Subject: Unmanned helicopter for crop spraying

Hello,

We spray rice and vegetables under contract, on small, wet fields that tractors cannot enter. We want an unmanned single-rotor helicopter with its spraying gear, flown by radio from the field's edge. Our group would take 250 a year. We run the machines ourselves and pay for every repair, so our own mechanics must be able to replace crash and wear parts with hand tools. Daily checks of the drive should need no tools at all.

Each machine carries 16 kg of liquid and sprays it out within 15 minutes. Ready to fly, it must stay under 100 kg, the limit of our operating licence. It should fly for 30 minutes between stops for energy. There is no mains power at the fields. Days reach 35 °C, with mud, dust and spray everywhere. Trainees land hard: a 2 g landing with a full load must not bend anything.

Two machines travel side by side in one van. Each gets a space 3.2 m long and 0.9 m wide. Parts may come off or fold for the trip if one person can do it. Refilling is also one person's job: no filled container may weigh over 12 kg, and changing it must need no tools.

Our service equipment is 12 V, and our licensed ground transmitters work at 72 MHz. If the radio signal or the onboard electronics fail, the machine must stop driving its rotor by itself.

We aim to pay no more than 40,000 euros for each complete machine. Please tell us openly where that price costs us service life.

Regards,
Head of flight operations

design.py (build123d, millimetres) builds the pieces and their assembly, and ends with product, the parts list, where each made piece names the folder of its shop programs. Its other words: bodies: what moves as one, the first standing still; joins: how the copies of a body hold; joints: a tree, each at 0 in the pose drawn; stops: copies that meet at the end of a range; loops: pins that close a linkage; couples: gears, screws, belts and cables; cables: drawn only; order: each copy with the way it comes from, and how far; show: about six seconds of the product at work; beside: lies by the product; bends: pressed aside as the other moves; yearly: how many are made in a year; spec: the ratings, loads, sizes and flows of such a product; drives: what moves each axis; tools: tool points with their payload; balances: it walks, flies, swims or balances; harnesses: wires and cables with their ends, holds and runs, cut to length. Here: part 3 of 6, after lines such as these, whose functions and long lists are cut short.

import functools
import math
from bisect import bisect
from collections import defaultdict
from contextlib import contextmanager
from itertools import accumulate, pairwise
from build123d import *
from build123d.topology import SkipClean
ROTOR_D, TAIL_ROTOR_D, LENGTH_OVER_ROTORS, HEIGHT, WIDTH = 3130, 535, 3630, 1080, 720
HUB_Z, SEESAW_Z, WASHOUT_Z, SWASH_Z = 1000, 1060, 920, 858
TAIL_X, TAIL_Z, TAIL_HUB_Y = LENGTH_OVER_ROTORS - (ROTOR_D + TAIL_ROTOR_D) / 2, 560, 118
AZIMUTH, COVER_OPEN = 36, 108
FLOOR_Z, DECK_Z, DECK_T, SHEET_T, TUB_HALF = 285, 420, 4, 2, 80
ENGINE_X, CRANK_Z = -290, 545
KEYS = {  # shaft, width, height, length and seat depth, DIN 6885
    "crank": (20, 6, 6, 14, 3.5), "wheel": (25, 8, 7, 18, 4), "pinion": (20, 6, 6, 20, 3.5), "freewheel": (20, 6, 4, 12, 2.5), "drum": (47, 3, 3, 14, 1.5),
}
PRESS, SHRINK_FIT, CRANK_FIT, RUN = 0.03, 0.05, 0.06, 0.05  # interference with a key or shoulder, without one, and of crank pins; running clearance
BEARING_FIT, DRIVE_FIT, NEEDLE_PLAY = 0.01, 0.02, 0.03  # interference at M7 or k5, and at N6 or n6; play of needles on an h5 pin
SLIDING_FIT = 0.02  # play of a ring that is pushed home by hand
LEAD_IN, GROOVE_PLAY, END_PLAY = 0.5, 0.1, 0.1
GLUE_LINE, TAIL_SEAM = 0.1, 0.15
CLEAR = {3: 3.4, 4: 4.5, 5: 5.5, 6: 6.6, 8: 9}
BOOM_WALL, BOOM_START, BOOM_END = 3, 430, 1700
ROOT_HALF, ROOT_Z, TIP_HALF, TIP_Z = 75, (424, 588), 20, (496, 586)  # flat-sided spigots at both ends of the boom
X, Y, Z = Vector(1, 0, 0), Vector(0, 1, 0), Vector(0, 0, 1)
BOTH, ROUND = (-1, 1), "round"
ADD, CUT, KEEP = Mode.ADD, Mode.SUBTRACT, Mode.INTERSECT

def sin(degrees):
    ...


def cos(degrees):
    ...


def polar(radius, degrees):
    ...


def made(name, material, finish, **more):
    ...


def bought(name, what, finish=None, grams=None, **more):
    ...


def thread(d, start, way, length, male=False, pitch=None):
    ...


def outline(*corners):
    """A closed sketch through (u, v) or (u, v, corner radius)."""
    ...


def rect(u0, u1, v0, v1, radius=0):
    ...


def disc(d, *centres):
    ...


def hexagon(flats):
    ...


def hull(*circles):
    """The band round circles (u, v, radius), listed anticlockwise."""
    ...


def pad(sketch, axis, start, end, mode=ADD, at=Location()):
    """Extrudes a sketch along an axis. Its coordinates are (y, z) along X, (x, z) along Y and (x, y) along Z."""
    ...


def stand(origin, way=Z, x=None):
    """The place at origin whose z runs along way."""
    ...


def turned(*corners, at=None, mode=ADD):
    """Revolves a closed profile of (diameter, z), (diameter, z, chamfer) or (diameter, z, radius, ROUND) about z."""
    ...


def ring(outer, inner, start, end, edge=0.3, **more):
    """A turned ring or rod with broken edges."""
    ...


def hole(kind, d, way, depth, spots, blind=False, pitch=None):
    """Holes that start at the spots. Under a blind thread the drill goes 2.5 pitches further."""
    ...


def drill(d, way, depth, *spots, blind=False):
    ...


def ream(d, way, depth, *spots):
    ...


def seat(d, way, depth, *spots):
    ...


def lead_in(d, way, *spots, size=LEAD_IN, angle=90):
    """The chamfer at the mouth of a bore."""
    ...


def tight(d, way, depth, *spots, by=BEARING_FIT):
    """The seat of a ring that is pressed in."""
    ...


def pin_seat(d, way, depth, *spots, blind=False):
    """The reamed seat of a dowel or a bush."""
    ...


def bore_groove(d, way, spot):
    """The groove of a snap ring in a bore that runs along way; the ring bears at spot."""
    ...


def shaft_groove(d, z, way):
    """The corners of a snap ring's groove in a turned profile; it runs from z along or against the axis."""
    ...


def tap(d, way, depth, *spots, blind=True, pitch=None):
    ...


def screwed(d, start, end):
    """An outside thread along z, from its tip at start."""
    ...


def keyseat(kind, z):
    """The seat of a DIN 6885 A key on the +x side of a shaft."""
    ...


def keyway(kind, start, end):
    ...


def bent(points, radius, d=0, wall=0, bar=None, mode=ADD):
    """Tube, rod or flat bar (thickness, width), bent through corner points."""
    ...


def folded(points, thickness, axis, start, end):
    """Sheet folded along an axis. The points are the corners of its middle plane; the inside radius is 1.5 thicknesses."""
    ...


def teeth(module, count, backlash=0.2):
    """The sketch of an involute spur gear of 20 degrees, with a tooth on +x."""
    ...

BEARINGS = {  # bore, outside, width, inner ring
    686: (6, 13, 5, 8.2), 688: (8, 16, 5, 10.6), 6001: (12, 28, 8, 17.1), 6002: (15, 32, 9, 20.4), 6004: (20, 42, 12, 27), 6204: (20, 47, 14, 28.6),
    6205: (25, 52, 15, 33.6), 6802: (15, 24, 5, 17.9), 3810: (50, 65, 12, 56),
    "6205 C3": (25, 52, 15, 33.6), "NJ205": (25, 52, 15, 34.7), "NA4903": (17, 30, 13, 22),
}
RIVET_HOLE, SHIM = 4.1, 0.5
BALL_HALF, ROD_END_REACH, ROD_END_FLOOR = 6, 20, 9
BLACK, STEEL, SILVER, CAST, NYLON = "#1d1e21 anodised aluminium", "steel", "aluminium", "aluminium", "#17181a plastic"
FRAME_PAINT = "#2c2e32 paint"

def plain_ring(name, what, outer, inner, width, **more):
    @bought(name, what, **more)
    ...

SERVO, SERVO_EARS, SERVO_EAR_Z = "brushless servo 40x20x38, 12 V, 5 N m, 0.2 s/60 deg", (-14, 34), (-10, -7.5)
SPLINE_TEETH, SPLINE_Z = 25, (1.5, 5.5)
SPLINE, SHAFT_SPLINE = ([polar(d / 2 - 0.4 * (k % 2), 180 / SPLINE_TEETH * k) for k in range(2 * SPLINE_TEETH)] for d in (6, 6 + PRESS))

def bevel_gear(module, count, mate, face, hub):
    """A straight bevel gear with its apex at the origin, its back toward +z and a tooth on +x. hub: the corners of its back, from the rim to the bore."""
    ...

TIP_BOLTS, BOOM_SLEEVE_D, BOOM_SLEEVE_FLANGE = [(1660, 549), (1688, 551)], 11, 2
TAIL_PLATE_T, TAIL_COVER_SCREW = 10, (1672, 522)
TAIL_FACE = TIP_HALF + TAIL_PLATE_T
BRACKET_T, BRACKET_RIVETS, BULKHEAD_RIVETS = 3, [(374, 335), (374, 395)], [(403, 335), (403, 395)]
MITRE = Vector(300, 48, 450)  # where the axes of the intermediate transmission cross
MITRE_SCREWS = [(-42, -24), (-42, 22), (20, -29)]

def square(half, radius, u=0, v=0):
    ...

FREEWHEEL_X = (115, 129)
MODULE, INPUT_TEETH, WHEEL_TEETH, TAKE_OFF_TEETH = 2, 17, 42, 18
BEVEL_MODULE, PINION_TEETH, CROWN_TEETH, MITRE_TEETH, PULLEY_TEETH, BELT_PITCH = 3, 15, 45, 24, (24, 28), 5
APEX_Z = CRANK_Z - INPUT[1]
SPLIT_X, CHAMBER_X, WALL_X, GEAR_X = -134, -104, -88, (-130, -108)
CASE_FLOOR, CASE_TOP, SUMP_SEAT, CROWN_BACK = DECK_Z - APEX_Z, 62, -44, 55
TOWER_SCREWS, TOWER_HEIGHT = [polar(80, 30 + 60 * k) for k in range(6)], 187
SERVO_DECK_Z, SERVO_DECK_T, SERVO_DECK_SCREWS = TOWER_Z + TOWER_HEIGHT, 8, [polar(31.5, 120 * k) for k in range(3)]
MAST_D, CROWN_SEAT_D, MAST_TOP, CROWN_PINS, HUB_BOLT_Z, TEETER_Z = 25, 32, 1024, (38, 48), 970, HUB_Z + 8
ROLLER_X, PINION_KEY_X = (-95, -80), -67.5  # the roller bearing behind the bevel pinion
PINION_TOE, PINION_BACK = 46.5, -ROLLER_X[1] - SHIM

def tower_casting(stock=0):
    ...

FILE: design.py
@made("Mast tower", "aluminium A356", FRAME_PAINT)
def make_mast_tower():
    with BuildPart() as tower:
        add(tower_casting())
        tight(52, -Z, 15, (0, 0, TOWER_HEIGHT))
        drill(CLEAR[5], Z, 8, *[(x, y, 0) for x, y in TOWER_SCREWS])
        tap(5, -Z, 10, *[(x, y, TOWER_HEIGHT) for x, y in SERVO_DECK_SCREWS])
    return tower.part


def toothed(module, count, start, end):
    """Cuts the tooth gaps in a turned blank."""
    pad(disc(module * (count + 4)) - teeth(module, count), Z, start, end, CUT)


@made("Input shaft", "case-hardening steel 16MnCr5", STEEL)
def make_input_shaft():
    """The freewheel slides onto its nose: the key takes the torque, and two snap rings hold it."""
    tip, (start, end), d, sliding = MODULE * (INPUT_TEETH + 2), GEAR_X, 20 + BEARING_FIT, 20 - SLIDING_FIT
    front, rear = (ENGINE_X + x for x in FREEWHEEL_X)
    with BuildPart() as shaft:
        nose = ((0, front - 4), (sliding, front - 4, 0.8), *shaft_groove(sliding, front, -1), (sliding, rear), *shaft_groove(d, rear, 1)[1:], (d, SPLIT_X))
        turned(*nose, (25, SPLIT_X), (25, start), (tip, start), (tip, end), (19, end), (19, CHAMBER_X), (15, CHAMBER_X), (15, CHAMBER_X + 9, 0.6), (0, CHAMBER_X + 9))
        keyseat("freewheel", (front + rear) / 2)
        toothed(MODULE, INPUT_TEETH, start, end)
    return shaft.part


@made("Take off shaft", "case-hardening steel 16MnCr5", STEEL)
def make_take_off_shaft():
    tip, (start, end) = MODULE * (TAKE_OFF_TEETH + 2), GEAR_X
    with BuildPart() as shaft:
        turned((0, SPLIT_X - 7.5), (12, SPLIT_X - 7.5, 0.6), (12, SPLIT_X), (16, SPLIT_X), (16, start), (tip, start), (tip, end), (16, end), (16, CHAMBER_X), (12, CHAMBER_X), (12, DRIVE_ENDS[0], 0.8), (0, DRIVE_ENDS[0]))
        toothed(MODULE, TAKE_OFF_TEETH, start, end)
        ream(4, -X, 12, (6, 0, DRIVE_ENDS[0] + CUP_PIN))
    return shaft.part


@made("Layshaft", "alloy steel 42CrMo4", STEEL)
def make_layshaft():
    """The bevel mesh, 3.1 kN at 23 mm, bends it to 90 MPa at the pinion's shoulder. The end screw draws pinion, bearing and wheel together."""
    (start, end), journal, stub, shoulder, nose = GEAR_X, 25 + DRIVE_FIT, 20 + DRIVE_FIT, -PINION_BACK - 0.1, -PINION_TOE - 0.5
    with BuildPart() as shaft:
        front = ((0, SPLIT_X - 14), (20, SPLIT_X - 14, 0.6), (20, SPLIT_X), (28, SPLIT_X), (28, start))
        turned(*front, (journal, start), (journal, shoulder, 0.2), (stub, shoulder, 2, ROUND), (stub, nose, 0.6), (0, nose))
        tap(8, -Z, 12, (0, 0, nose))
        keyseat("wheel", (start + end) / 2)
        keyseat("pinion", PINION_KEY_X)
    return shaft.part


@made("Spur wheel", "case-hardening steel 16MnCr5", STEEL)
def make_spur_wheel():
    tip, (start, end), hub = MODULE * (WHEEL_TEETH + 2), GEAR_X, ROLLER_X[0]
    with BuildPart() as wheel:
        turned((25, start, 0.6), (tip, start), (tip, end), (40, end), (40, hub - 1.5), (33, hub), (25, hub, 0.6))
        drill(12, -Z, end - start, *[(*polar(27, 30 + 60 * k), end) for k in range(6)])
        keyway("wheel", start, hub)
        toothed(MODULE, WHEEL_TEETH, start, end)
    return wheel.part


@bought("Bevel pinion", "stock bevel pinion, module 3, 15 teeth, hardened, finish bored 20 H7 with keyway", STEEL, 200)
def make_bevel_pinion():
    with BuildPart() as pinion:
        add(bevel_gear(BEVEL_MODULE, PINION_TEETH, CROWN_TEETH, 23, ((36, 70), (36, PINION_BACK, 1), (24.4, PINION_BACK), (20, PINION_BACK - 2.2))))
        keyway("pinion", -PINION_KEY_X - KEYS["pinion"][3] / 2 - 0.5, PINION_BACK)
    return pinion.part


@bought("Crown wheel", "stock bevel wheel, module 3, 45 teeth, hardened", STEEL, 1350)
def make_crown_wheel():
    with BuildPart() as wheel:
        add(Rot(0, 0, 180 + 180 / CROWN_TEETH - AZIMUTH) * bevel_gear(BEVEL_MODULE, CROWN_TEETH, PINION_TEETH, 23, ((128, 32), (50, 32), (50, CROWN_BACK), (CROWN_SEAT_D, CROWN_BACK))))
        pad(disc(8, (0, CROWN_PINS[0])), X, -25, 25, CUT)
        pad(disc(8, (0, CROWN_PINS[1])), Y, -25, 25, CUT)
    return wheel.part


@made("Mast", "alloy steel 42CrMo4", STEEL)
def make_mast():
    """Thicker between its bearings, where the crown wheel is pinned. Its upper shoulder passes the lift to the bearing in the tower."""
    foot, shoulder, journal = APEX_Z + SUMP_SEAT, SERVO_DECK_Z - 15 - SHIM, 20 + BEARING_FIT
    body = ((MAST_D, foot + SHIM), (CROWN_SEAT_D, APEX_Z), (CROWN_SEAT_D, shoulder, 0.5), (MAST_D, shoulder))
    with BuildPart() as mast:
        turned((0, foot - 14), (journal, foot - 14, 0.8), (journal, foot + SHIM), *body, (MAST_D, MAST_TOP, 1), (0, MAST_TOP))
        for z, way in zip(CROWN_PINS, (X, Y)):
            ream(8, -way, CROWN_SEAT_D, way * CROWN_SEAT_D / 2 + Z * (APEX_Z + z))
        ream(8, -X, MAST_D, (MAST_D / 2, 0, HUB_BOLT_Z))
        ream(10, -Y, MAST_D, (0, MAST_D / 2, TEETER_Z))
    return mast.part


# The drive tube floats between two ball-and-pin couplings, whose sizes run from the ends of the shafts
DRIVE_ENDS, CUP_ENDS, CUP_PIN, BALL_Z, BALL_D, TUBE_START, TUBE_PIN = (-60, MITRE.X - 72), (-22, 18), -10, 10, 14, 24, 12
DRIVE_TUBE = (DRIVE_ENDS[0] + TUBE_START, DRIVE_ENDS[1] - TUBE_START)


def cup_slot():
    return hull((0, BALL_Z - 3, 2.55), (0, CUP_ENDS[1] + 4, 2.55))


@made("Drive cup", "alloy steel 42CrMo4", "blackened steel")
def make_drive_cup():
    (nose, mouth), bore = CUP_ENDS, BALL_D + 2 * RUN
    with BuildPart() as cup:
        turned((12, nose, 0.5), (16, nose), (16, nose + 1), (20, nose + 1, 0.5), (20, mouth, 0.5), (bore, mouth, 0.5), (bore, 0), (12, 0))
        pad(cup_slot(), X, -10, 10, CUT)
        ream(4, -X, 20, (10, 0, CUP_PIN))
    return cup.part


@made("Drive ball", "alloy steel 42CrMo4", "blackened steel")
def make_drive_ball():
    end = TUBE_START + 22
    with BuildPart() as ball:
        turned((0, 2.2), (12.5, 2.2), (BALL_D, BALL_Z - 1), (BALL_D, BALL_Z + 1), (12, BALL_Z + 6), (12, end, 0.6), (0, end))
        tap(4, Z, 6.5, (0, 0, 2.2))
        ream(5, -X, BALL_D, (BALL_D / 2, 0, BALL_Z))
        ream(4, -X, 12, (6, 0, TUBE_START + TUBE_PIN))
    return ball.part


@functools.cache
def hard_dowel(d, length):
    return plain_ring(f"Hardened dowel {d}x{length}", f"hardened dowel pin ISO 8734 {d}x{length}", d + BEARING_FIT, 0, length, finish=STEEL, material="steel")


@made("Drive tube", "aluminium 7075-T6", BLACK)
def make_drive_tube():
    with BuildPart() as tube:
        ring(16, 11, *DRIVE_TUBE, 0)
        for z, way in zip(DRIVE_TUBE, (Z, -Z)):
            hole("ream", 12, way, 26, [(0, 0, z)], blind=True)
        ream(4, -X, 16, (8, 0, DRIVE_TUBE[0] + TUBE_PIN), (8, 0, DRIVE_TUBE[1] - TUBE_PIN))
    return tube.part


MITRE_BACK, MITRE_PIN, MITRE_TOP, MITRE_LID_SCREWS = 32, 27, 24, [(x, y) for x in (-42, 22) for y in (-29, 37)]
MITRE_BOX, MITRE_SHIM = (-54, 30, -37.5, 44), 2
MITRE_SEATS = ((-X, MITRE_BACK + MITRE_SHIM, 2, -MITRE_BOX[0]), (-Y, 26, 1, -MITRE_BOX[2]), (Y, MITRE_BACK, 1, MITRE_BOX[3]))  # way out, floor, bearings, face


@bought("Mitre gear", "stock mitre gear, module 1.5, 24 teeth, hardened", STEEL, 75)
def make_mitre_gear():
    with BuildPart() as gear:
        add(bevel_gear(1.5, MITRE_TEETH, MITRE_TEETH, 8, ((28, 22), (24, 22), (24, MITRE_BACK - 1), (16, MITRE_BACK - 1), (16, MITRE_BACK), (12, MITRE_BACK))))
        pad(disc(4, (0, MITRE_PIN)), X, -12, 12, CUT)
    return gear.part


@made("Mitre box", "aluminium 6061-T6", SILVER)
def make_mitre_box():
    floor = DECK_Z - MITRE.Z
    with BuildPart() as case:
        pad(rect(*MITRE_BOX, 4), Z, floor, MITRE_TOP)
        pad(rect(-MITRE_BACK, 25, -24, MITRE_BACK, 8), Z, -23, MITRE_TOP, CUT)
        for out, shoulder, count, face in MITRE_SEATS:
            if out == Y:  # here the gear itself is the shoulder
                tight(28, -out, face - shoulder + 1, out * face)
            else:
                tight(28, -out, face - shoulder, out * face)
                seat(22, -out, 3, out * shoulder)
            bore_groove(28, -out, out * (shoulder + 8 * count))
        tap(4, -Z, 9, *[(x, y, MITRE_TOP) for x, y in MITRE_LID_SCREWS])
        tap(5, Z, 10, *[(x, y, floor) for x, y in MITRE_SCREWS])
    return case.part


@made("Mitre box lid", "aluminium 5052-H32", SILVER)
def make_mitre_box_lid():
    with BuildPart() as lid:
        pad(rect(*MITRE_BOX, 4), Z, 0, SHEET_T)
        drill(CLEAR[4], Z, SHEET_T, *[(x, y, 0) for x, y in MITRE_LID_SCREWS])
    return lid.part


def pinned_shaft(start, end, *pins):
    with BuildPart() as shaft:
        ring(12, 0, start, end, 0.6)
        ream(4, -X, 12, *[(6, 0, z) for z in pins])
    return shaft.part


PULLEY_PIN, PULLEY_Z, BELT_WIDTH, BELT_GROOVE, GROOVE_SINK = -15, (-9, 7), 15, 3.3, 0.5


@made("Mitre shaft", "alloy steel 42CrMo4", STEEL)
def make_mitre_shaft():
    end = MITRE.X - DRIVE_ENDS[1]
    return pinned_shaft(14, end, MITRE_PIN, end + CUP_PIN)


@made("Cross shaft", "alloy steel 42CrMo4", STEEL)
def make_cross_shaft():
    return pinned_shaft(-TIP_HALF, MITRE.Y + 40, PULLEY_PIN, MITRE.Y + MITRE_PIN)


@made("Tail shaft", "alloy steel 42CrMo4", STEEL)
def make_tail_shaft():
    return pinned_shaft(-TIP_HALF - 8, TAIL_HUB_Y + 11, PULLEY_PIN, TAIL_HUB_Y)


def pulley_d(count):
    """Over the teeth of an HTD 5M pulley, ISO 13050."""
    return round(count * BELT_PITCH / math.pi - 1.14, 1)


def grooved(count):
    with BuildSketch() as grooves:
        with PolarLocations(pulley_d(count) / 2 - GROOVE_SINK, count):
            Circle(BELT_GROOVE / 2)
    pad(grooves.sketch, Z, *PULLEY_Z, CUT)


def pulley(count):
    """One flange is turned on; the other is pressed on after the grooves are cut."""
    d, (start, end) = pulley_d(count), PULLEY_Z
    with BuildPart() as wheel:
        turned((12, -TIP_HALF, 0.3), (16, -TIP_HALF), (16, -19), (24, -19, 0.5), (24, start - 2), (d + 6, start - 2), (d + 6, end), (16, end), (16, 14, 0.3), (12, 14, 0.3))
        ring(d + 8, d, start, end, 0, mode=CUT)
        grooved(count)
        ream(4, -X, 24, (12, 0, PULLEY_PIN))
    return wheel.part


@made("Drive pulley", "aluminium 6061-T6", SILVER)
def make_drive_pulley():
    return pulley(PULLEY_TEETH[0])


@made("Tail pulley", "aluminium 6061-T6", SILVER)
def make_tail_pulley():
    return pulley(PULLEY_TEETH[1])


@made("Pulley flange", "aluminium 6061-T6", SILVER)
def make_pulley_flange():
    face = PULLEY_Z[1]
    with BuildPart() as flange:
        turned((16 - SHRINK_FIT, face, 0.3), (48, face, 0.5), (48, face + 2), (23, face + 2), (23, 13, 0.5), (16 - SHRINK_FIT, 13, 0.3))
    return flange.part


# A sprung idler lifts the belt's slack upper run; its swing takes up 5 mm either way in the boom's length
TENSIONER, TENSIONER_ARM, TENSIONER_SWING, TENSIONER_FOOT, IDLER_TEETH = Vector(MITRE.X + 5, 11, MITRE.Z + 52), 60, 18, 51, 24
IDLER = TENSIONER + X * TENSIONER_ARM

BELT_WHEELS = ((MITRE.X, MITRE.Z, PULLEY_TEETH[0]), (TAIL_X, TAIL_Z, PULLEY_TEETH[1]), (IDLER.X, IDLER.Z, IDLER_TEETH))
TENSIONER_UNIT = "rotary belt tensioner with torsion spring and friction damper, 60 mm arm, 3 N m"
IDLER_UNIT = "flanged idler pulley HTD 5M, 24 teeth, for 15 mm, on two sealed ball bearings"


@made("Tensioner bracket", "aluminium 5052-H32", SILVER)
def make_tensioner_bracket():
    (x, y, z), foot = TENSIONER + Y * TENSIONER_FOOT - MITRE, MITRE_TOP + SHEET_T
    front, rear, _, side = MITRE_BOX
    with BuildPart() as bracket:
        folded([(side, foot + BRACKET_T / 2), (y + BRACKET_T / 2, foot + BRACKET_T / 2), (y + BRACKET_T / 2, z + 18)], BRACKET_T, X, front, rear)
        pad(outline((front, foot), (rear, foot), (rear, z + 18, 10), (x - 16, z + 18, 10), (front, foot + 18, 5)), Y, 0, side, KEEP)
        drill(CLEAR[4], Z, BRACKET_T, *[(u, v, foot) for u, v in MITRE_LID_SCREWS if v > 0])
        drill(CLEAR[6], Y, BRACKET_T, (x, y, z))
    return bracket.part


@bought("Tensioner base", TENSIONER_UNIT, "blackened steel", 130, threads=[thread(6, Y * TENSIONER_FOOT, -Y, 15)])
def make_tensioner_base():
    with BuildPart() as base:
        turned((0, 30), (12 + RUN, 30), (12 + RUN, 5.1), (35, 5.1, 2), (35, TENSIONER_FOOT), (6, TENSIONER_FOOT), (6, 36), (0, 36), at=stand((0, 0, 0), Y))
    return base.part


@bought("Tensioner arm", TENSIONER_UNIT, "zinc steel", 70)
def make_tensioner_arm():
    with BuildPart() as arm:
        pad(hull((0, 0, 14), (TENSIONER_ARM, 0, 10)) - disc(8.1, (TENSIONER_ARM, 0)), Y, 0, 5)
        pad(disc(12), Y, 5, 29.9)
    return arm.part


make_idler_hub = plain_ring("Idler hub", IDLER_UNIT, 14, 8, 2 * TENSIONER.Y + 1, finish=STEEL, grams=18)


@bought("Idler", IDLER_UNIT, SILVER, 55)
def make_idler():
    d, (start, end) = pulley_d(IDLER_TEETH), PULLEY_Z
    with BuildPart() as wheel:
        turned((14.1, start - 2), (d + 6, start - 2), (d + 6, start), (d, start), (d, end), (d + 6, end), (d + 6, end + 2), (14.1, end + 2))
        grooved(IDLER_TEETH)
    return wheel.part


@bought("Tail belt", "high-power toothed belt HTD 5M, 15 wide, glass cord, 4.5 kW, endless with 630 teeth", "black rubber", 180, material="rubber CR")
def make_tail_belt():
    middle = sum(PULLEY_Z) / 2
    with BuildPart() as belt:  # drawn without its teeth
        for back, mode in ((1.8, ADD), (0.02, CUT)):
            pad(hull(*[(x, z, pulley_d(count) / 2 + back) for x, z, count in BELT_WHEELS]), Y, middle - BELT_WIDTH / 2, middle + BELT_WIDTH / 2, mode)
    return belt.part


# ---------------------------------------------------------------- swashplate and rotor head; the first blade lies along +x and leads with its -y edge

SERVO_ANGLES, SERVO_R, SERVO_EYE, SERVO_TRAVEL, SERVO_SCREWS = (180, 60, 300), 50, 43, 14, [(10, -16), (10, 16)]
LOWER_ARM, LOWER_DROP, UPPER_LUG, SOCKET_HALF, SWASH_BALL_HALF = 56, 18, 44, 9, 11
SWASH_BEARING_Z, SWASH_JOINT = (-LOWER_DROP - 6, -LOWER_DROP + 6), "spherical plain bearing GE30 UK, PTFE lined"
WASHOUT_HALF, WASHOUT_REACH, PADDLE_LEVER, GUIDE_PIN = 21, UPPER_LUG + BALL_HALF, 30, (13, 13)
HUB_HALF, HUB_FOOT, YOKE_HALF, YOKE_END, YOKE_WINDOW = 18, 960, 29, 52, 26
HOLDER_X, BLADE_BOLT_X, FORK_GAP, HOLDER_FLAT, ARM_FACE, ARM_SCREW_X = (58, 194), 175, 23, 22, 19, (79, 89)
MIXER_PIVOT, MIXER_Y, MIXER_LENGTH, MIXER_HUB = 14, 48, 40, (SHIM, SHIM + 11)
MIXER_SEATS = (14, 9.9)  # under the balls of the pitch rod and the mixer rod
COLLECTIVE = 5.5  # the servos add or take 8 degrees; no lift at 0, a laden hover at 10
SPINDLE_THREAD, SPINDLE_FLATS, DAMPER_SQUEEZE, TEETER_GAP = 24, 30, 2, 1 + RUN
COLLAR_X, NEEDLE_X, THRUST_X, JOURNAL_END, NUT_X, NUT_PIN_X, SPINDLE_END = 56.5, (58.5, 74.5), 96, 121.5, 124.5, 136.5, 140.5
SEESAW_HALF, BAR_HALF, PADDLE_Y = 36, 432, (410, 630)
SLIDE_SERVO = "linear servo 12 V, 250 N, 30 mm stroke, 60 mm/s, with potentiometer"


@bought("Slide servo case", SLIDE_SERVO, "black plastic", 480, threads=[thread(4, (x, y, 0), -Z, 10) for x, y in SERVO_SCREWS])
def make_slide_servo_case():
    with BuildPart() as case:
        pad(rect(-12, 30, -22, 22, 8), Z, -60, 0)
        pad(disc(22), Z, -128, -60)
        pad(disc(26, (18, 0)), Z, -112, -60)
        pad(disc(12 + RUN), Z, -55, 0, CUT)
        pad(disc(4, *SERVO_SCREWS), Z, -10, 0, CUT)
    return case.part


@bought("Slide servo rod", SLIDE_SERVO, "chrome", 45, threads=[thread(4, (6, 0, SERVO_EYE), -X, 12)])
def make_slide_servo_rod():
    with BuildPart() as rod:
        pad(disc(12), Z, -40, SERVO_EYE - 9)
        pad(outline((-6, SERVO_EYE - 9), (6, SERVO_EYE - 9), (6, SERVO_EYE + 6, 2.5), (-6, SERVO_EYE + 6, 2.5)), Y, -3, 3)
        pad(disc(4 + RUN, (0, SERVO_EYE)), Y, -3, 3, CUT)
        pad(disc(4, (0, SERVO_EYE)), X, -6, 6, CUT)
    return rod.part


def around(angle, x, y, z=0):
    return (Rot(0, 0, angle) * Pos(x, y, z)).position


def star(core, reach, half, tip, root):
    """A disc with an arm toward each servo."""
    with BuildSketch() as sketch:
        add([Rot(0, 0, angle) * outline((0, -half), (reach, -half, tip), (reach, half, tip), (0, half)) for angle in SERVO_ANGLES])
        Circle(core)
        fillet(sketch.vertices().filter_by(lambda v: abs(math.hypot(v.X, v.Y) - core) < 0.01 and abs(v.Y) > 0.01), root)
    return sketch.sketch


@made("Servo deck", "aluminium 6061-T6", BLACK)
def make_servo_deck():
    with BuildPart() as deck:
        pad(star(39, SERVO_R + 18, 22, 8, 8), Z, 0, SERVO_DECK_T)
        seat(40, -Z, SERVO_DECK_T + 0.3, (0, 0, SERVO_DECK_T))
        drill(CLEAR[5], -Z, SERVO_DECK_T, *[(x, y, SERVO_DECK_T) for x, y in SERVO_DECK_SCREWS])
        drill(15, -Z, SERVO_DECK_T, *[around(angle, SERVO_R, 0, SERVO_DECK_T) for angle in SERVO_ANGLES])
        drill(CLEAR[4], -Z, SERVO_DECK_T, *[around(angle, SERVO_R + x, y, SERVO_DECK_T) for angle in SERVO_ANGLES for x, y in SERVO_SCREWS])
    return deck.part


@made("Swash sleeve", "phosphor bronze", "bronze")
def make_swash_sleeve():
    """Turns with the mast and slides on it, greased."""
    with BuildPart() as sleeve:
        ring(30 + PRESS, MAST_D + RUN + PRESS, -SWASH_BALL_HALF, SWASH_BALL_HALF, 0.5)
    return sleeve.part


@bought("Swash ball", SWASH_JOINT, "chrome", 70)
def make_swash_ball():
    with BuildPart() as ball:
        Sphere(20.35)
        ring(45, 30, -SWASH_BALL_HALF, SWASH_BALL_HALF, 0, mode=KEEP)
    return ball.part


@bought("Swash socket", SWASH_JOINT, STEEL, 75)
def make_swash_socket():
    with BuildPart() as socket:
        ring(47, 34, -SOCKET_HALF, SOCKET_HALF)
        Sphere(20.4, mode=CUT)
    return socket.part


@made("Lower swash ring", "aluminium 7075-T6", BLACK)
def make_lower_swash_ring():
    """Stands still round the ball bearing, which lies between its lip and a snap ring."""
    low, high = SWASH_BEARING_Z
    with BuildPart() as lower:
        pad(star(38, LOWER_ARM, 6, 1, 8), Z, low + 1, high - 1)
        pad(disc(74), Z, low - 2, high + 3.5)
        pad(disc(61), Z, low - 2, high + 3.5, CUT)
        tight(65, -Z, high + 3.5 - low, (0, 0, high + 3.5))
        bore_groove(65, -Z, (0, 0, high))
        for angle in SERVO_ANGLES:
            tap(4, around(angle, -1, 0), 9, around(angle, LOWER_ARM, 0, -LOWER_DROP))
    return lower.part


@made("Upper swash ring", "aluminium 7075-T6", BLACK)
def make_upper_swash_ring():
    """Turns with the mast and the spherical bearing, which therefore only rocks."""
    (low, high), spigot, bore = SWASH_BEARING_Z, 50 + BEARING_FIT, 47 - BEARING_FIT
    with BuildPart() as upper:
        foot = ((42, low - 4, 0.5), (spigot, low - 4, 0.5), *shaft_groove(spigot, low, -1), (spigot, high), (55, high))
        turned(*foot, (55, -6), (92, -6), (92, 8), (56, 8), (56, 13, 0.5), (bore, 13, LEAD_IN), (bore, -SOCKET_HALF), (42, -SOCKET_HALF))
        with BuildSketch():
            RegularPolygon(UPPER_LUG, 12, major_radius=False, rotation=15)
        extrude(amount=30, both=True, mode=KEEP)
        bore_groove(47, -Z, (0, 0, SOCKET_HALF))
        for angle in range(0, 360, 90):
            tap(4, around(angle, -1, 0), 10, around(angle, UPPER_LUG, 0))
    return upper.part


@made("Washout slider", "aluminium 7075-T6", BLACK)
def make_washout_slider():
    with BuildPart() as slider:
        pad(rect(-18, 18, -WASHOUT_HALF, WASHOUT_HALF, 4), Z, -14, 14)
        tight(28, -Z, 28.3, (0, 0, 14))
        drill(4.1, -Z, 28, (*GUIDE_PIN, 14))
        for side in BOTH:
            tap(4, -Y * side, 8, (0, side * WASHOUT_HALF, 0), blind=False)
    return slider.part


make_slider_bush = plain_ring("Slider bush", "plain bush 25x28x25, PTFE lined", 28, MAST_D + RUN, 25, finish="bronze", material="steel")


@made("Washout arm", "aluminium 7075-T6", BLACK)
def make_washout_arm():
    inner, outer, tail, tip = -WASHOUT_HALF - 0.1, -WASHOUT_HALF - 7.9, -PADDLE_LEVER - 5, WASHOUT_REACH + 5
    with BuildPart() as arm:
        pad(outline((tail, outer, 1), (27, outer, 6), (40, -3, 3.5), (tip, -3, 1), (tip, 3, 1), (35, 3, 6), (22, inner, 3.5), (tail, inner, 1)), Z, -5.5, 5.5)
        pin_seat(7, Y, 7.8, (0, outer, 0))
        tap(4, Y, 7.8, (-PADDLE_LEVER, outer, 0), blind=False)
        drill(4.1, Y, 6, (WASHOUT_REACH, -3, 0))
    return arm.part


@made("Hub", "aluminium 7075-T6", BLACK)
def make_hub():
    foot, seesaw = HUB_FOOT - HUB_Z, SEESAW_Z - HUB_Z
    with BuildPart() as hub:
        pad(rect(-HUB_HALF, HUB_HALF, foot, HEIGHT - HUB_Z, 2), Y, -HUB_HALF, HUB_HALF)
        for d, depth, centre in ((MAST_D, MAST_TOP - HUB_FOOT, (0, 0)), (4, 12, GUIDE_PIN)):
            hole("ream", d, Z, depth, [(*centre, foot)], blind=True)
            pad(disc(d, centre), Z, foot, foot + depth + 1, CUT)
        ream(10, -Y, 2 * HUB_HALF, (0, HUB_HALF, TEETER_Z - HUB_Z))
        drill(18, -Y, 2 * HUB_HALF, (0, HUB_HALF, seesaw))
        drill(8.1, -X, 2 * HUB_HALF, (HUB_HALF, 0, HUB_BOLT_Z - HUB_Z))
        for side in BOTH:
            tap(6, -X * side, 10, (side * HUB_HALF, 0, seesaw), blind=False)
    return hub.part


@made("Yoke", "aluminium 7075-T6", BLACK, threads=[thread(SPINDLE_THREAD, X * side * YOKE_END, -X * side, YOKE_END - YOKE_WINDOW) for side in BOTH])
def make_yoke():
    plan = [(YOKE_END, 19, 3), (24, YOKE_HALF, 20), (-24, YOKE_HALF, 20), (-YOKE_END, 19, 3)]
    with BuildPart() as yoke:
        pad(outline(*plan, *[(-x, -y, r) for x, y, r in plan]), Z, -20, 20)
        pad(rect(-YOKE_WINDOW, YOKE_WINDOW, -HUB_HALF - TEETER_GAP, HUB_HALF + TEETER_GAP, 5.5), Z, -20, 20, CUT)
        pin_seat(12, Y, 2 * YOKE_HALF, (0, -YOKE_HALF, TEETER_Z - HUB_Z))
        for side in BOTH:
            tap(SPINDLE_THREAD, -X * side, YOKE_END - YOKE_WINDOW, (side * YOKE_END, 0, 0), blind=False)
    return yoke.part


make_teeter_bush = plain_ring("Teeter bush", "plain bush 10x12x10, PTFE lined", 12, 10 + RUN, 10, finish="bronze", grams=3)
make_teeter_washer = plain_ring("Teeter washer", "shim washer DIN 988 10x16x1.6", 16, 10.1, 1.6, finish=STEEL, material="steel")


@bought("Teeter bolt", "low-head shoulder screw 10 x 60 M8, class 12.9", "blackened steel", 46, threads=[thread(8, -Z * 60, -Z, 11, True)])
def make_teeter_bolt():
    with BuildPart() as screw:
        turned((0, -71), (8, -71, 0.6), (8, -60), (10 - RUN / 2, -60), (10 - RUN / 2, 0), (16, 0), (16, 4, 0.5), (0, 4))
        pad(hexagon(5), Z, 1, 4, CUT)
    return screw.part


@made("Teeter damper", "rubber NR", "black rubber")
def make_teeter_damper():
    with BuildPart() as damper:
        pad(rect(-10, 10, -5, 5), X, 0, YOKE_WINDOW - HUB_HALF + DAMPER_SQUEEZE)
    return damper.part


def spindle_flats():
    return [rect(side * SPINDLE_FLATS / 2, side * 18, -9, 9) for side in BOTH]


SPINDLE_THREADS = [thread(SPINDLE_THREAD, Z * 27, Z, 21, True), thread(12, Z * SPINDLE_END, -Z, SPINDLE_END - NUT_X + 0.3, True)]


@made("Spindle", "alloy steel 42CrMo4", STEEL, threads=SPINDLE_THREADS)
def make_spindle():
    """Carries 14 kN of pull and 145 N m of bending: 185 MPa in the undercut and 230 MPa at the fillet. The needles run on its hardened journal."""
    d, relief = SPINDLE_THREAD, NUT_X - 0.3
    foot = ((0, 27), (d, 27, 1), (d, 48), (21.7, 48, 1, ROUND), (21.7, YOKE_END, 1, ROUND), (34, YOKE_END), (34, COLLAR_X))
    tip = ((9.5, JOURNAL_END, 1, ROUND), (9.5, relief, 1, ROUND), (12, relief), (12, SPINDLE_END, 1.2), (0, SPINDLE_END))
    with BuildPart() as spindle:
        turned(*foot, (20, COLLAR_X, 2, ROUND), (20, 80), (17, 90), (17, JOURNAL_END, 0.3), *tip)
        for flat in spindle_flats():
            pad(flat, Z, YOKE_END, COLLAR_X, CUT)
        ream(3, -X, 12, (6, 0, NUT_PIN_X))
        screwed(d, 27, 48)
        screwed(12, SPINDLE_END, relief)
    return spindle.part


make_holder_bearing = plain_ring("Holder bearing", "drawn cup needle bearing HK2016, sealed", 26, 20 + NEEDLE_PLAY, 16, finish=STEEL, grams=18)


@bought("Castle nut", "castle nut DIN 935 M12, class 10", "zinc steel", 20, threads=[thread(12, (0, 0, 0), Z, 15)])
def make_castle_nut():
    with BuildPart() as nut:
        turned((12, 0), (17.6, 0), (21.6, 1.2), (21.6, 10), (16, 10), (16, 15), (12, 15))
        pad(hexagon(18), Z, 0, 15, KEEP)
        for turn in (0, 60, 120):
            pad(rect(-10, 10, -1.75, 1.75), Z, 10, 15, CUT, Rot(0, 0, turn))
    return nut.part


def holder_blank():
    """Its web backs the whole race of the thrust bearing."""
    (root, tip), inboard, bore = HOLDER_X, 26 - PRESS, BEARINGS["NA4903"][1] - BEARING_FIT
    web = ((bore, THRUST_X), (18.5, THRUST_X), (18.5, THRUST_X - 4), (24, THRUST_X - 4))
    with BuildPart() as blank:
        turned((inboard, root, 0.4), (42, root, 1), (42, 100), (49, 124), (49, tip, 3), (bore, tip, 0.5), *web, (24, NEEDLE_X[1]), (inboard, NEEDLE_X[1]))
    return blank.part


@made("Blade holder", "aluminium 7075-T6", BLACK)
def make_blade_holder():
    with BuildPart() as holder:
        add(holder_blank())
        bore_groove(30, -Z, (0, 0, JOURNAL_END))
        pad(rect(-FORK_GAP / 2, FORK_GAP / 2, 132, 220, 7.5), Y, -30, 30, CUT)
        for side in BOTH:
            pad(rect(-30, 30, 90, 200), X, side * HOLDER_FLAT, side * 30, CUT)
        pad(rect(-30, 30, 50, 96), Y, -ARM_FACE, -30, CUT)
        drill(12.1, -X, 2 * HOLDER_FLAT, (HOLDER_FLAT, 0, BLADE_BOLT_X))
        tap(5, Y, 7.5, *[(0, -ARM_FACE, x) for x in ARM_SCREW_X], blind=False)
    return holder.part


MIXER_DROP = -6.5


@made("Pitch arm", "aluminium 7075-T6", BLACK)
def make_pitch_arm():
    face, back, tip = -ARM_FACE, -ARM_FACE - 9, -MIXER_Y
    with BuildPart() as arm:
        pad(outline((95, face), (67, face), (42, tip + 11, 8), (7, tip + 11, 3), (7, tip, 2), (48, tip, 8), (70, back, 3.5), (95, back, 2)), Z, -13, 6)
        drill(CLEAR[5], Y, 9, *[(x, back, 0) for x in ARM_SCREW_X])
        tap(6, Y, 11, (MIXER_PIVOT, tip, MIXER_DROP), blind=False)
    return arm.part


@made("Mixer lever", "aluminium 7075-T6", BLACK)
def make_mixer_lever():
    """Runs on two ball bearings, one on each side of its lip. A boss holds the pitch rod clear of the hub."""
    ends, (back, front), (boss, face) = (-MIXER_PIVOT, MIXER_LENGTH - MIXER_PIVOT), MIXER_HUB, MIXER_SEATS
    with BuildPart() as lever:
        pad(hull((ends[0], 0, 4.5), (0, 0, 9), (ends[1], 0, 4.5), (0, 0, 9)), Z, back, face)
        pad(hull((ends[0], 0, 4.5), (0, 0, 9)), Z, face, front)
        pad(disc(9, (ends[0], 0)), Z, front, boss)
        pad(disc(11), Z, back, front, CUT)
        tight(13, Z, 5, (0, 0, back))
        tight(13, -Z, 5, (0, 0, front))
        for x, z in zip(ends, MIXER_SEATS):
            tap(4, -Z, z - back, (x, 0, z), blind=False)
    return lever.part


@made("Seesaw", "aluminium 7075-T6", BLACK)
def make_seesaw():
    tip, cheek = -MIXER_Y - 10, HUB_HALF + 8
    plan = [(-cheek, -SEESAW_HALF, 5), (20, -SEESAW_HALF, 6), (MIXER_LENGTH - 6, tip, 1), (MIXER_LENGTH + 6, tip, 2), (MIXER_LENGTH + 6, tip + 14, 6), (cheek, -16, 6)]
    with BuildPart() as seesaw:
        pad(outline(*plan, *[(-x, -y, r) for x, y, r in plan]), Z, -10, 10)
        pad(rect(-HUB_HALF - 0.5, HUB_HALF + 0.5, -27, 27, 5.5), Z, -10, 10, CUT)
        for side in BOTH:
            pad(rect(side * 25, side * 50, side * (tip - 1), side * (tip + 8)), Z, -10, -6, CUT)  # room for the rod end to swing
            tight(13, X * side, 5, (-cheek * side, 0, 0))
            drill(11, X * side, 2.5, ((5 - cheek) * side, 0, 0))
            tight(16, Y * side, 5, (0, -side * SEESAW_HALF, 0))
            drill(13, Y * side, 4, (0, side * (5 - SEESAW_HALF), 0))
            tap(4, Y * side, 9, (side * MIXER_LENGTH, side * tip, 0))
    return seesaw.part


@made("Stabiliser bar", "stainless steel 304", "black paint", threads=[thread(8, Y * side * BAR_HALF, -Y * side, 36, True) for side in BOTH])
def make_stabiliser_bar():
    with BuildPart() as bar:
        pad(disc(8), Y, -BAR_HALF, BAR_HALF)
        ream(3, -Z, 8, *[(0, side * (SEESAW_HALF + 6), 4) for side in BOTH])
    return bar.part


@made("Paddle lever", "aluminium 7075-T6", BLACK)
def make_paddle_lever():
    with BuildPart() as lever:
        pad(outline((8, -8, 4), (8, 8, 4), (-6, 8), (-PADDLE_LEVER - 5, 4.5, 4), (-PADDLE_LEVER - 5, -4.5, 4), (-6, -8)), Y, -10, -1)
        pad(disc(10.4), Y, -1, 0)
        ream(8, -Y, 10, (0, 0, 0))
        tap(4, -Y, 9, (-PADDLE_LEVER, -1, 0), blind=False)
        ream(3, -Z, 16, (0, -6, 8))
    return lever.part


def control_rod(length):
    with BuildPart() as rod:
        Cylinder(2, length)
    return rod.part


ROD_LENGTHS, ROD_THREAD = {"Long rod": 120, "Short rod": 40, "Rudder rod": 27}, 13
ROD_THREADS = {name: [thread(4, Z * side * length / 2, -Z * side, ROD_THREAD, True) for side in BOTH] for name, length in ROD_LENGTHS.items()}


@made("Long rod", "stainless steel 304", "stainless steel", threads=ROD_THREADS["Long rod"])
def make_long_rod():
    return control_rod(ROD_LENGTHS["Long rod"])


@made("Short rod", "stainless steel 304", "stainless steel", threads=ROD_THREADS["Short rod"])
def make_short_rod():
    return control_rod(ROD_LENGTHS["Short rod"])


@made("Rudder rod", "stainless steel 304", "stainless steel", threads=ROD_THREADS["Rudder rod"])
def make_rudder_rod():
    return control_rod(ROD_LENGTHS["Rudder rod"])


# Aerofoils: nose, crest from, crest to, trailing edge, end of the tab, thickness, edge thickness; the tail's flat-bottomed one has a nose radius
MAIN_FOIL, TAIL_FOIL = (-35, -8, 20, 95, 125, 15, 2), (-15, -4, 6, 36, 38, 7, 1, 2)
SPAR_EDGE, SPAR_SLOT, TONGUE, NOSE_WEIGHT = 6, (440, 1500, -26), (10, 6), (1050, 12)  # slot from, to and floor; depth and thickness; length and width
MAIN_PLAN = ((142, -40), (ROTOR_D / 2, -40, 45), (ROTOR_D / 2, 94, 40), (720, 94, 30), (680, 124, 30), (265, 124, 20), (222, 28, 12), (142, 28))
TAIL_PLAN = ((49, -20), (TAIL_ROTOR_D / 2, -20), (TAIL_ROTOR_D / 2, 37, 5), (118, 37, 20), (82, 11, 12), (49, 11, 4))
BUSH_D, ROOT_PLATE_T, PADDLE_CHORD, PADDLE_T = 18, (FORK_GAP - MAIN_FOIL[5]) / 2, (-38, 52), 14
PADDLE_PLAN = ((PADDLE_Y[0], -10), (465, -40, 30), (PADDLE_Y[1], -40, 20), (PADDLE_Y[1], 51, 15), (465, 51, 20), (PADDLE_Y[0], 10))


def aerofoil(nose, crest, shoulder, edge, tab, thickness, land, radius):
    low, top, lip = -thickness / 2, thickness / 2, (nose + radius * (1 - cos(45)), radius * (1 + sin(45)) - thickness / 2)
    with BuildSketch() as foil:
        with BuildLine():
            Polyline((edge, low + land), (tab, low + land), (tab, low), (nose + radius, low))
            ThreePointArc((nose + radius, low), (nose, low + radius), lip)
            Spline(lip, (crest, top), tangents=[(1, 1), (1, 0)])
            Line((crest, top), (shoulder, top))
            TangentArc((shoulder, top), (edge, low + land), tangent=(1, 0))
        make_face()
        fillet(foil.vertices().sort_by_distance((edge, low + land, 0))[0], 8 * land)
    return foil.sketch


def main_foil():
    """Symmetric, so that its lift puts no moment on the pitch links."""
    nose, crest, shoulder, edge, tab, thickness, land = MAIN_FOIL
    with BuildSketch() as foil:
        with BuildLine():
            Line((tab, -land / 2), (tab, land / 2))
            Line((crest, -thickness / 2), (crest, thickness / 2))
            for side in BOTH:
                Line((crest, side * thickness / 2), (shoulder, side * thickness / 2))
                TangentArc((shoulder, side * thickness / 2), (edge, side * land / 2), tangent=(1, 0))
                Line((edge, side * land / 2), (tab, side * land / 2))
        make_face()
        fillet(foil.vertices().filter_by_position(Axis.X, edge - 1, edge + 1), 8 * land)
        with Locations((crest, 0)):
            Ellipse(crest - nose, thickness / 2)
    return foil.sketch


def spar_plan():
    """What the spar takes of the blade: the whole root, and the nose from there on."""
    return outline((100, -60), (1600, -60), (1600, SPAR_EDGE), (420, SPAR_EDGE, 100), (210, 42), (100, 42))


def spar_slot():
    (start, end, _), radius = SPAR_SLOT, TONGUE[1] / 2 + GLUE_LINE / 2
    return hull((start + radius, 0, radius), (end - radius, 0, radius))


def blade(foil, plan):
    with BuildPart() as part:
        pad(foil, X, plan[0][0], plan[1][0])
        pad(outline(*plan), Z, -20, 20, KEEP)
    return part.part


@made("Main blade", "phenolic laminate", "#f4f3e8 paint")
def make_main_blade():
    """The hollow spar. With its nose weight and its light core the blade balances on its pitch axis, and its outer half on the quarter chord."""
    thickness = MAIN_FOIL[5]
    with BuildPart() as spar:
        add(blade(main_foil(), MAIN_PLAN))
        pad(spar_plan(), Z, -20, 20, KEEP)
        pad(spar_slot(), Y, SPAR_SLOT[2], SPAR_EDGE, CUT)
        drill(BUSH_D, -Z, thickness, (BLADE_BOLT_X, 0, thickness / 2))
    return spar.part


def tongue_plan():
    start, end, depth = SPAR_SLOT[0] + 12, SPAR_SLOT[1] - 12, TONGUE[0]
    corners = ((10, 2, 0), (10, 0, 0), (0, 0, 7.5), (0, -depth, 0))
    return outline(*[(start - out, SPAR_EDGE + y, r) for out, y, r in corners], *[(end + out, SPAR_EDGE + y, r) for out, y, r in corners[::-1]])


@made("Blade core", "cedar", "#f4f3e8 paint")
def make_blade_core():
    with BuildPart() as core:
        add(blade(main_foil(), MAIN_PLAN))
        pad(spar_plan(), Z, -20, 20, CUT)
        pad(tongue_plan(), Z, -TONGUE[1] / 2, TONGUE[1] / 2)
    return core.part


@made("Nose weight", "brass C360", "brass")
def make_nose_weight():
    """Bears on the outer end of the spar's slot. Its inner end is trimmed until the two blades of a pair balance."""
    (length, width), thickness = NOSE_WEIGHT, TONGUE[1]
    with BuildPart() as weight:
        pad(rect(-width / 2, width / 2, -thickness / 2, thickness / 2), X, -length, 0)
    return weight.part


def paddle_foil():
    (nose, edge), top = PADDLE_CHORD, PADDLE_T / 2
    crest, shoulder = nose + 20, nose + 36
    with BuildSketch() as foil:
        with BuildLine():
            Line((edge, -0.6), (edge, 0.6))
            for side in BOTH:
                Spline((nose, 0), (crest, side * top), tangents=[(0, side), (1, 0)], tangent_scalars=(0.6, 1))
                Line((crest, side * top), (shoulder, side * top))
                TangentArc((shoulder, side * top), (edge, side * 0.6), tangent=(1, 0))
        make_face()
    return foil.sketch


@made("Paddle", "phenolic laminate", "#1b1b1d paint", threads=[thread(8, X * PADDLE_Y[0], X, 24)])
def make_paddle():
    """Balances on the bar, so that its pull does not bend the thread."""
    with BuildPart() as paddle:
        pad(paddle_foil(), X, *PADDLE_Y)
        pad(outline(*PADDLE_PLAN), Z, -20, 20, KEEP)
        tap(8, X, 24, (PADDLE_Y[0], 0, 0))
    return paddle.part


@made("Root plate", "aluminium 5052-H32", BLACK)
def make_root_plate():
    with BuildPart() as plate:
        pad(outline((-30, -22, 8), (25, -22, 20), (75, -6, 8), (75, 16, 8), (25, 24, 20), (-30, 24, 8)), Z, -ROOT_PLATE_T / 2, ROOT_PLATE_T / 2)
        drill(BUSH_D, -Z, ROOT_PLATE_T, (0, 0, ROOT_PLATE_T / 2))
    return plate.part


@made("Root bush", "stainless steel 303", "stainless steel")
def make_root_bush():
    with BuildPart() as bush:
        ring(BUSH_D - 0.1, 12.1, -FORK_GAP / 2, FORK_GAP / 2)
    return bush.part


@bought("Blade bolt", "shoulder screw ISO 7379 12 x 45 M10, class 12.9", "blackened steel", 64, threads=[thread(10, -Z * 45, -Z, 16, True)])
def make_blade_bolt():
    """Its plain shank spans the fork."""
    with BuildPart() as screw:
        turned((0, -61), (10, -61, 0.8), (10, -45), (12 - RUN / 2, -45), (12 - RUN / 2, 0), (18, 0), (18, 9, 0.8), (0, 9))
        pad(hexagon(6), Z, 4, 9, CUT)
    return screw.part


BLADE_WASHER_T = 1.5
make_blade_washer = plain_ring("Blade washer", "shim washer DIN 988 12x18x1.5", 18, 12.1, BLADE_WASHER_T, finish=STEEL, material="steel")


# ---------------------------------------------------------------- tail, about the tail shaft in the centre plane

TAIL = Pos(TAIL_X, 0, TAIL_Z)
TAIL_ROTOR = TAIL * stand((0, TAIL_HUB_Y, 0), -Y)  # thrust along its z
RUDDER_SERVO, HORN, PITCH_RING_Y, RING_GUIDE = (-75.5, -47), 14, 70, (-22, 0)
BELLCRANK, BELLCRANK_ARM, BELLCRANK_SCREWS = Vector(-28, PITCH_RING_Y, -19), 18, [(-40, -13), (-28, -13)]
GUARD_LEAN, GUARD_ROOT = 28, Vector(-32, 0, -96)
GUARD = stand(GUARD_ROOT, (sin(GUARD_LEAN), 0, -cos(GUARD_LEAN)))
BLOCK_SCREWS = [(-55, -68), (-23, -68), (-39, -91)]
AERIAL_FOOT, AERIAL_LENGTH = Vector(-39, -TAIL_FACE - 22, -76), 500
AERIAL_WAYS = (Vector(sin(4), 0, cos(4)), Vector(-cos(30) * cos(8), -cos(30) * sin(8), -sin(30)))
TAIL_PITCH, TAIL_ARM, TAIL_LINK, TAIL_GRIP_X, TAIL_BOLT_X, TAIL_JOURNAL_END = 5, 20, 30, 13, 62, 34 + SHIM
TAIL_THRUST_X = 23.5
SLIDER_BEARING_Z = (TAIL_HUB_Y - PITCH_RING_Y - 2.5, TAIL_HUB_Y - PITCH_RING_Y + 2.5)


def tail_plate(side):
    """A cheek of the tail case: bolted to the boom, with the seat of a tail shaft bearing."""
    inner, outer = side * TIP_HALF, side * TAIL_FACE
    with BuildPart() as plate:
        pad(outline((-148, -46, 6), (-104, -46, 8), (-96, -62, 4), (-66, -62, 8), (-56, -98, 6), (-32, -98, 6), (21, -26, 20), (21, 20, 20), (-30, 20, 20), (-60, 2, 20), (-148, 2, 6)), Y, inner, outer)
        pad(rect(-96, -54, -28, -8, 8), Y, inner, outer, CUT)
        tight(28, Y * side, 8, (0, inner, 0))
        pad(disc(22), Y, inner, outer, CUT)
        bolts = [(x - TAIL_X, inner, z - TAIL_Z) for x, z in TIP_BOLTS]
        tap(4, Y * side, TAIL_PLATE_T, (TAIL_COVER_SCREW[0] - TAIL_X, inner, TAIL_COVER_SCREW[1] - TAIL_Z), blind=False)
        drill(CLEAR[4], Y * side, TAIL_PLATE_T, *[(x, inner, z) for x, z in BLOCK_SCREWS])
        if side < 0:
            drill(CLEAR[5], -Y, TAIL_PLATE_T, *bolts)
        else:
            x, z = RUDDER_SERVO
            tap(5, Y, TAIL_PLATE_T, *bolts, blind=False)
            pad(rect(x - 10.3, x + 30.3, z - 10.3, z + 10.3, 3.3), Y, inner, outer, CUT)
            tap(3, Y, TAIL_PLATE_T, *[(x + u, inner, z) for u in SERVO_EARS], blind=False)
            drill(CLEAR[4], Y, TAIL_PLATE_T, *[(u, inner, v) for u, v in BELLCRANK_SCREWS])
            ream(4, Y, TAIL_PLATE_T, (RING_GUIDE[0], inner, RING_GUIDE[1]))
    return plate.part


@made("Left tail plate", "aluminium 6061-T6", BLACK)
def make_left_tail_plate():
    return tail_plate(-1)


@made("Right tail plate", "aluminium 6061-T6", BLACK)
def make_right_tail_plate():
    return tail_plate(1)


@made("Boom spacer", "aluminium 6061-T6", SILVER)
def make_boom_spacer():
    with BuildPart() as spacer:
        ring(10, 6, BOOM_WALL - TIP_HALF + 0.1, TIP_HALF - BOOM_WALL - 0.1, 0)
    return spacer.part


@made("Tail block", "aluminium 6061-T6", BLACK)
def make_tail_block():
    sole = [(p.X, p.Z, 2) for p in ((GUARD * Pos(u, 0, 0)).position for u in (-14, 14))]
    with BuildPart() as block:
        pad(outline((-61, -62, 3), (-61, -94, 4), *sole, (-17, -62, 3)), Y, -TIP_HALF, TIP_HALF)
        for side in BOTH:
            tap(4, -Y * side, 8, *[(x, side * TIP_HALF, z) for x, z in BLOCK_SCREWS])
        drill(20, -Plane(GUARD).z_dir, 24, GUARD_ROOT, blind=True)
    return block.part


@made("Guard leg", "PA12", NYLON)
def make_guard_leg():
    with BuildPart() as leg:
        turned((0, -22), (19.9, -22, 0.5), (19.9, 0), (27, 0, 1), (27, 14, 3), (21, 14), (16, 178), (24, 178, 2), (24, 186, 2), (15, 186), (14, 198, 2), (0, 198))
        drill(8.1, -Z, 30, (0, 0, 198), blind=True)
    return leg.part


@made("Guard hook", "stainless steel 304", "black paint")
def make_guard_hook():
    with BuildPart() as hook:
        bent([(0, 0, 170), (0, 0, 275), (42, 0, 262)], 16, 8)
    return hook.part


@made("Aerial block", "PA12", NYLON)
def make_aerial_block():
    with BuildPart() as block:
        pad(hull(*[(x, z, 6) for x, z in BLOCK_SCREWS[::-1]]), Y, -TAIL_FACE - 3, -TAIL_FACE)
        pad(disc(12, *BLOCK_SCREWS) - disc(8.4, *BLOCK_SCREWS), Y, -TAIL_FACE - 5, -TAIL_FACE)
        pad(square(9, 3, AERIAL_FOOT.X, AERIAL_FOOT.Z), Y, AERIAL_FOOT.Y - 9, -TAIL_FACE)
        for way in AERIAL_WAYS:
            ring(13, 0, 0, 24, 0, at=stand(AERIAL_FOOT, way))
        for way in AERIAL_WAYS:  # each foot has its own feeder, from the far end of its hole
            drill(4.2, -way, 38, AERIAL_FOOT + way * 24)
            drill(7, way, 18, AERIAL_FOOT - way * 14)
        drill(CLEAR[4], -Y, 3, *[(x, -TAIL_FACE, z) for x, z in BLOCK_SCREWS])
    return block.part


@bought("Aerial", "whip aerial 72 MHz, 500 long, thread-forming M5 foot", "#f3f1d8 plastic", 32, threads=[thread(5, (0, 0, 0), -Z, 10, True, -0.8)])
def make_aerial():
    with BuildPart() as whip:
        turned((0, -10), (5, -10, 0.4), (5, 0), (7, 0), (7, AERIAL_LENGTH), (0, AERIAL_LENGTH))
    return whip.part


@bought("Dust boot", "rubber dust boot 13 to 7 mm", "black rubber", 4, material="rubber EPDM")
def make_dust_boot():
    with BuildPart() as boot:
        turned((12.3, -8), (16, -8), (16, 12), (11, 24), (10, 36), (6.6, 36), (6.6, 22), (12.3, 8))
    return boot.part


@bought("Aerial tip", "rubber end cap 7 mm", "black rubber", 4, material="rubber EPDM")
def make_aerial_tip():
    with BuildPart() as tip:
        turned((0, 0), (6.7, 0), (6.7, -18), (11, -18), (15, -8), (15, 24, 4), (0, 24))
    return tip.part


@made("Servo horn", "aluminium 6061-T6", BLACK)
def make_servo_horn():
    """Stands proud of the spline's end, so that the screw clamps it on the shoulder."""
    back = SPLINE_Z[0]
    with BuildPart() as horn:
        pad(hull((0, 0, 6), (0, -HORN, 4.5)), Z, back, 6)
        drill(5.1, -Z, 6 - back, (0, 0, 6))
        pad(outline(*SPLINE), Z, back, 6, CUT)
        tap(4, -Z, 6 - back, (0, -HORN, 6), blind=False)
    return horn.part


@made("Bellcrank post", "aluminium 6061-T6", BLACK)
def make_bellcrank_post():
    x, y, z = BELLCRANK
    with BuildPart() as post:
        pad(outline((x - 17, TAIL_FACE), (x + 5, TAIL_FACE), (x + 5, y + 5, 4), (x - 5, y + 5, 4), (x - 17, TAIL_FACE + 16, 4)), Z, z, z + 12)
        tap(4, -Z, 12, (x, y, z + 12), blind=False)
        tap(4, Y, 8, *[(u, TAIL_FACE, v) for u, v in BELLCRANK_SCREWS])
    return post.part


@made("Bellcrank", "aluminium 7075-T6", BLACK)
def make_bellcrank():
    reach = -BELLCRANK.X
    with BuildPart() as crank:
        pad(outline((-5.5, 5.5, 5), (-5.5, -BELLCRANK_ARM - 5, 4), (5, -BELLCRANK_ARM - 5, 4), (5, -5, 6), (reach + 7, -5, 4), (reach + 7, 5.5, 4)), Z, -7.9, -0.1)
        pad(hull((reach - 1, 0, 2.05), (reach + 2, 0, 2.05)), Z, -7.9, -0.1, CUT)
        pin_seat(7, -Z, 7.8, (0, 0, -0.1))
        tap(4, -Z, 7.8, (0, -BELLCRANK_ARM, -0.1), blind=False)
    return crank.part


@made("Pitch ring", "aluminium 7075-T6", BLACK)
def make_pitch_ring():
    """Pulls the bearing by its lip to add pitch, and pushes it by a snap ring."""
    with BuildPart() as housing:
        pad(outline((15, 15, 14), (-12, 15, 10), (-27, 4, 4), (-27, -4, 3), (-15, -6, 6), (-14, -12, 4), (-5, -18.5, 2), (5, -18.5, 2), (15, -11, 8)), Y, -5.5, 4)
        pad(disc(21), Y, -5.5, 4, CUT)
        tight(24, Y, 8, (0, -5.5, 0))
        bore_groove(24, Y, (0, -2.5, 0))
        drill(4.1, Y, 9.5, (RING_GUIDE[0], -5.5, RING_GUIDE[1]))
        ream(4, Z, 8.5, (0, 0, -18.5))
    return housing.part


@made("Pitch sleeve", "phosphor bronze", "bronze")
def make_pitch_sleeve():
    """Spider, spacer and bearing lie between its flange and a snap ring."""
    bore, tight_d, flange, end = 12 + RUN, 15 + PRESS, TAIL_LINK - 4, SLIDER_BEARING_Z[1]
    with BuildPart() as sleeve:
        head = ((bore, flange - 2, 0.3), (19, flange - 2, 0.3), (19, flange), (tight_d, flange), (tight_d, flange + 7), (15, flange + 8))
        turned(*head, *shaft_groove(15, end, 1), (15, end + 3, 0.3), (bore, end + 3, 0.3))
    return sleeve.part


@made("Pitch spacer", "aluminium 6061-T6", SILVER)
def make_pitch_spacer():
    with BuildPart() as spacer:
        ring(18, 15.5, TAIL_LINK + 4, SLIDER_BEARING_Z[0], 0)
    return spacer.part


@made("Pitch spider", "aluminium 7075-T6", BLACK)
def make_pitch_spider():
    plan = [(TAIL_GRIP_X, -11, 3.5), (TAIL_GRIP_X, -TAIL_ARM - 5, 1), (TAIL_GRIP_X + 7, -TAIL_ARM - 5, 1), (TAIL_GRIP_X + 7, -2, 6), (6, 11, 8)]
    with BuildPart() as spider:
        pad(outline(*plan, *[(-x, -y, r) for x, y, r in plan]), Z, TAIL_LINK - 4, TAIL_LINK + 4)
        ream(15, -Z, 8, (0, 0, TAIL_LINK + 4))
        lead_in(15, Z, (0, 0, TAIL_LINK - 4))
        for side in BOTH:
            tap(4, -X * side, 7, (side * (TAIL_GRIP_X + 7), -side * TAIL_ARM, TAIL_LINK), blind=False)
    return spider.part

TAIL_ARM_EYE = Vector(TAIL_GRIP_X, -TAIL_ARM * cos(TAIL_PITCH), -TAIL_ARM * sin(TAIL_PITCH))


@made("Tail link", "aluminium 7075-T6", BLACK)
def make_tail_link():
    with BuildPart() as link:
        pad(hull((0, 0, 5.5), (TAIL_LINK, 0, 5.5)), Z, 0.1, 2.9)
        pin_seat(7, -Z, 2.8, (0, 0, 2.9), (TAIL_LINK, 0, 2.9))
    return link.part


@made("Tail hub", "alloy steel 42CrMo4", "blackened steel")
def make_tail_hub():
    """A hardened washer seats on the end of each journal and bridges the undercut, so that the nut is on full thread."""
    relief, end = TAIL_JOURNAL_END + 1.8, 44
    stud = [(4.7, TAIL_JOURNAL_END, 0.5, ROUND), (4.7, relief, 0.5, ROUND), (6, relief), (6, end, 0.7), (0, end)]
    arm = [(21, 11, 1), (10.4, 11), (10.4, TAIL_GRIP_X), (8, TAIL_GRIP_X), (8, TAIL_JOURNAL_END, 0.2), *stud]
    with BuildPart() as hub:
        turned(*[(d, -z, *edge) for d, z, *edge in arm[::-1]], *arm)
        for side in BOTH:
            screwed(6, side * end, side * relief)
        ream(12, -Y, 21, (0, 10.5, 0))
        ream(4, -X, 21, (10.5, 0, 0))
    return hub.part


@bought("Steel lock nut", "all-metal lock nut ISO 7042 M6, class 10", "zinc steel", 3, threads=[thread(6, (0, 0, 0), Z, 6)])
def make_steel_lock_nut():
    with BuildPart() as nut:
        turned((6, 0), (9.8, 0), (12, 0.7), (12, 4.2), (8.5, 6), (6, 6))
        pad(hexagon(10), Z, 0, 6, KEEP)
    return nut.part


@bought("Tail blade bolt", "low-head shoulder screw 8 x 22 M6, class 12.9", "blackened steel", 13, threads=[thread(6, -Z * 22, -Z, 10, True)])
def make_tail_blade_bolt():
    """Its plain shank spans the fork: the blade's 3.6 kN bend it to 290 MPa."""
    with BuildPart() as screw:
        turned((0, -32), (6, -32, 0.6), (6, -21.9), (8 - RUN / 2, -21.9), (8 - RUN / 2, 0), (13, 0), (13, 3.5, 0.5), (0, 3.5))
        pad(hexagon(4), Z, 1, 3.5, CUT)
    return screw.part


@made("Tail holder", "aluminium 7075-T6", BLACK)
def make_tail_holder():
    root, tip, gap = TAIL_GRIP_X, TAIL_BOLT_X + 10, TAIL_FOIL[5] / 2
    with BuildPart() as holder:
        pad(outline((root, -11, 1), (tip, -11, 2), (tip, 11, 2), (root, 11, 1)), Y, -10, 10)
        pad(rect(root, root + 7, -7, 4), Y, -TAIL_ARM - 4, 0)
        pad(rect(45, tip + 10, -gap, gap, 3.2), Y, -12, 12, CUT)
        tight(16, X, 5, (root, 0, 0))
        drill(12, X, TAIL_THRUST_X - root - 5, (root + 5, 0, 0))
        tight(16, -X, tip - TAIL_THRUST_X, (tip, 0, 0))
        ream(8, -Z, 22, (TAIL_BOLT_X, 0, 11))
        tap(4, X, 7, TAIL_ARM_EYE, blind=False)
    return holder.part


@made("Tail blade", "phenolic laminate", "#1b1b1d paint")
def make_tail_blade():
    thickness = TAIL_FOIL[5]
    with BuildPart() as part:
        add(blade(aerofoil(*TAIL_FOIL), TAIL_PLAN))
        drill(8, -Z, thickness, (TAIL_BOLT_X, 0, thickness / 2))
    return part.part


# ---------------------------------------------------------------- electrics

PANEL = Pos(462, 0, 712) * Rot(0, 33, 0)
PANEL_RIM, PANEL_WALL, PANEL_SHEET = -28, 2, 1.5
PANEL_T = PANEL_WALL + PANEL_SHEET
PANEL_ROWS = ((-32, 95, -118, 118, 4, 5, 0), (-10, 93, -116, 115, 4, 5, 0), (6, 84, -110, 92, 3, 4, -8), (14, 72, -102, 56, 3, 4, -20))
PANEL_FACE, PANEL_SWITCHES, PANEL_BUTTON, PANEL_METER = -4, [(10, -36), (10, 36)], (10, 0), (-62, 0)
PANEL_LAMPS = [(-24, y) for y in (-24, 0, 24)]
BOARD, BOARD_T, BOARD_Z, BOARD_HOLES = (116, 88), 1.6, 9, [(x, y) for x in (-53, 53) for y in (-39, 39)]
BOARD_CORNER, SUPPLY = 3, ("+12V", "GND")
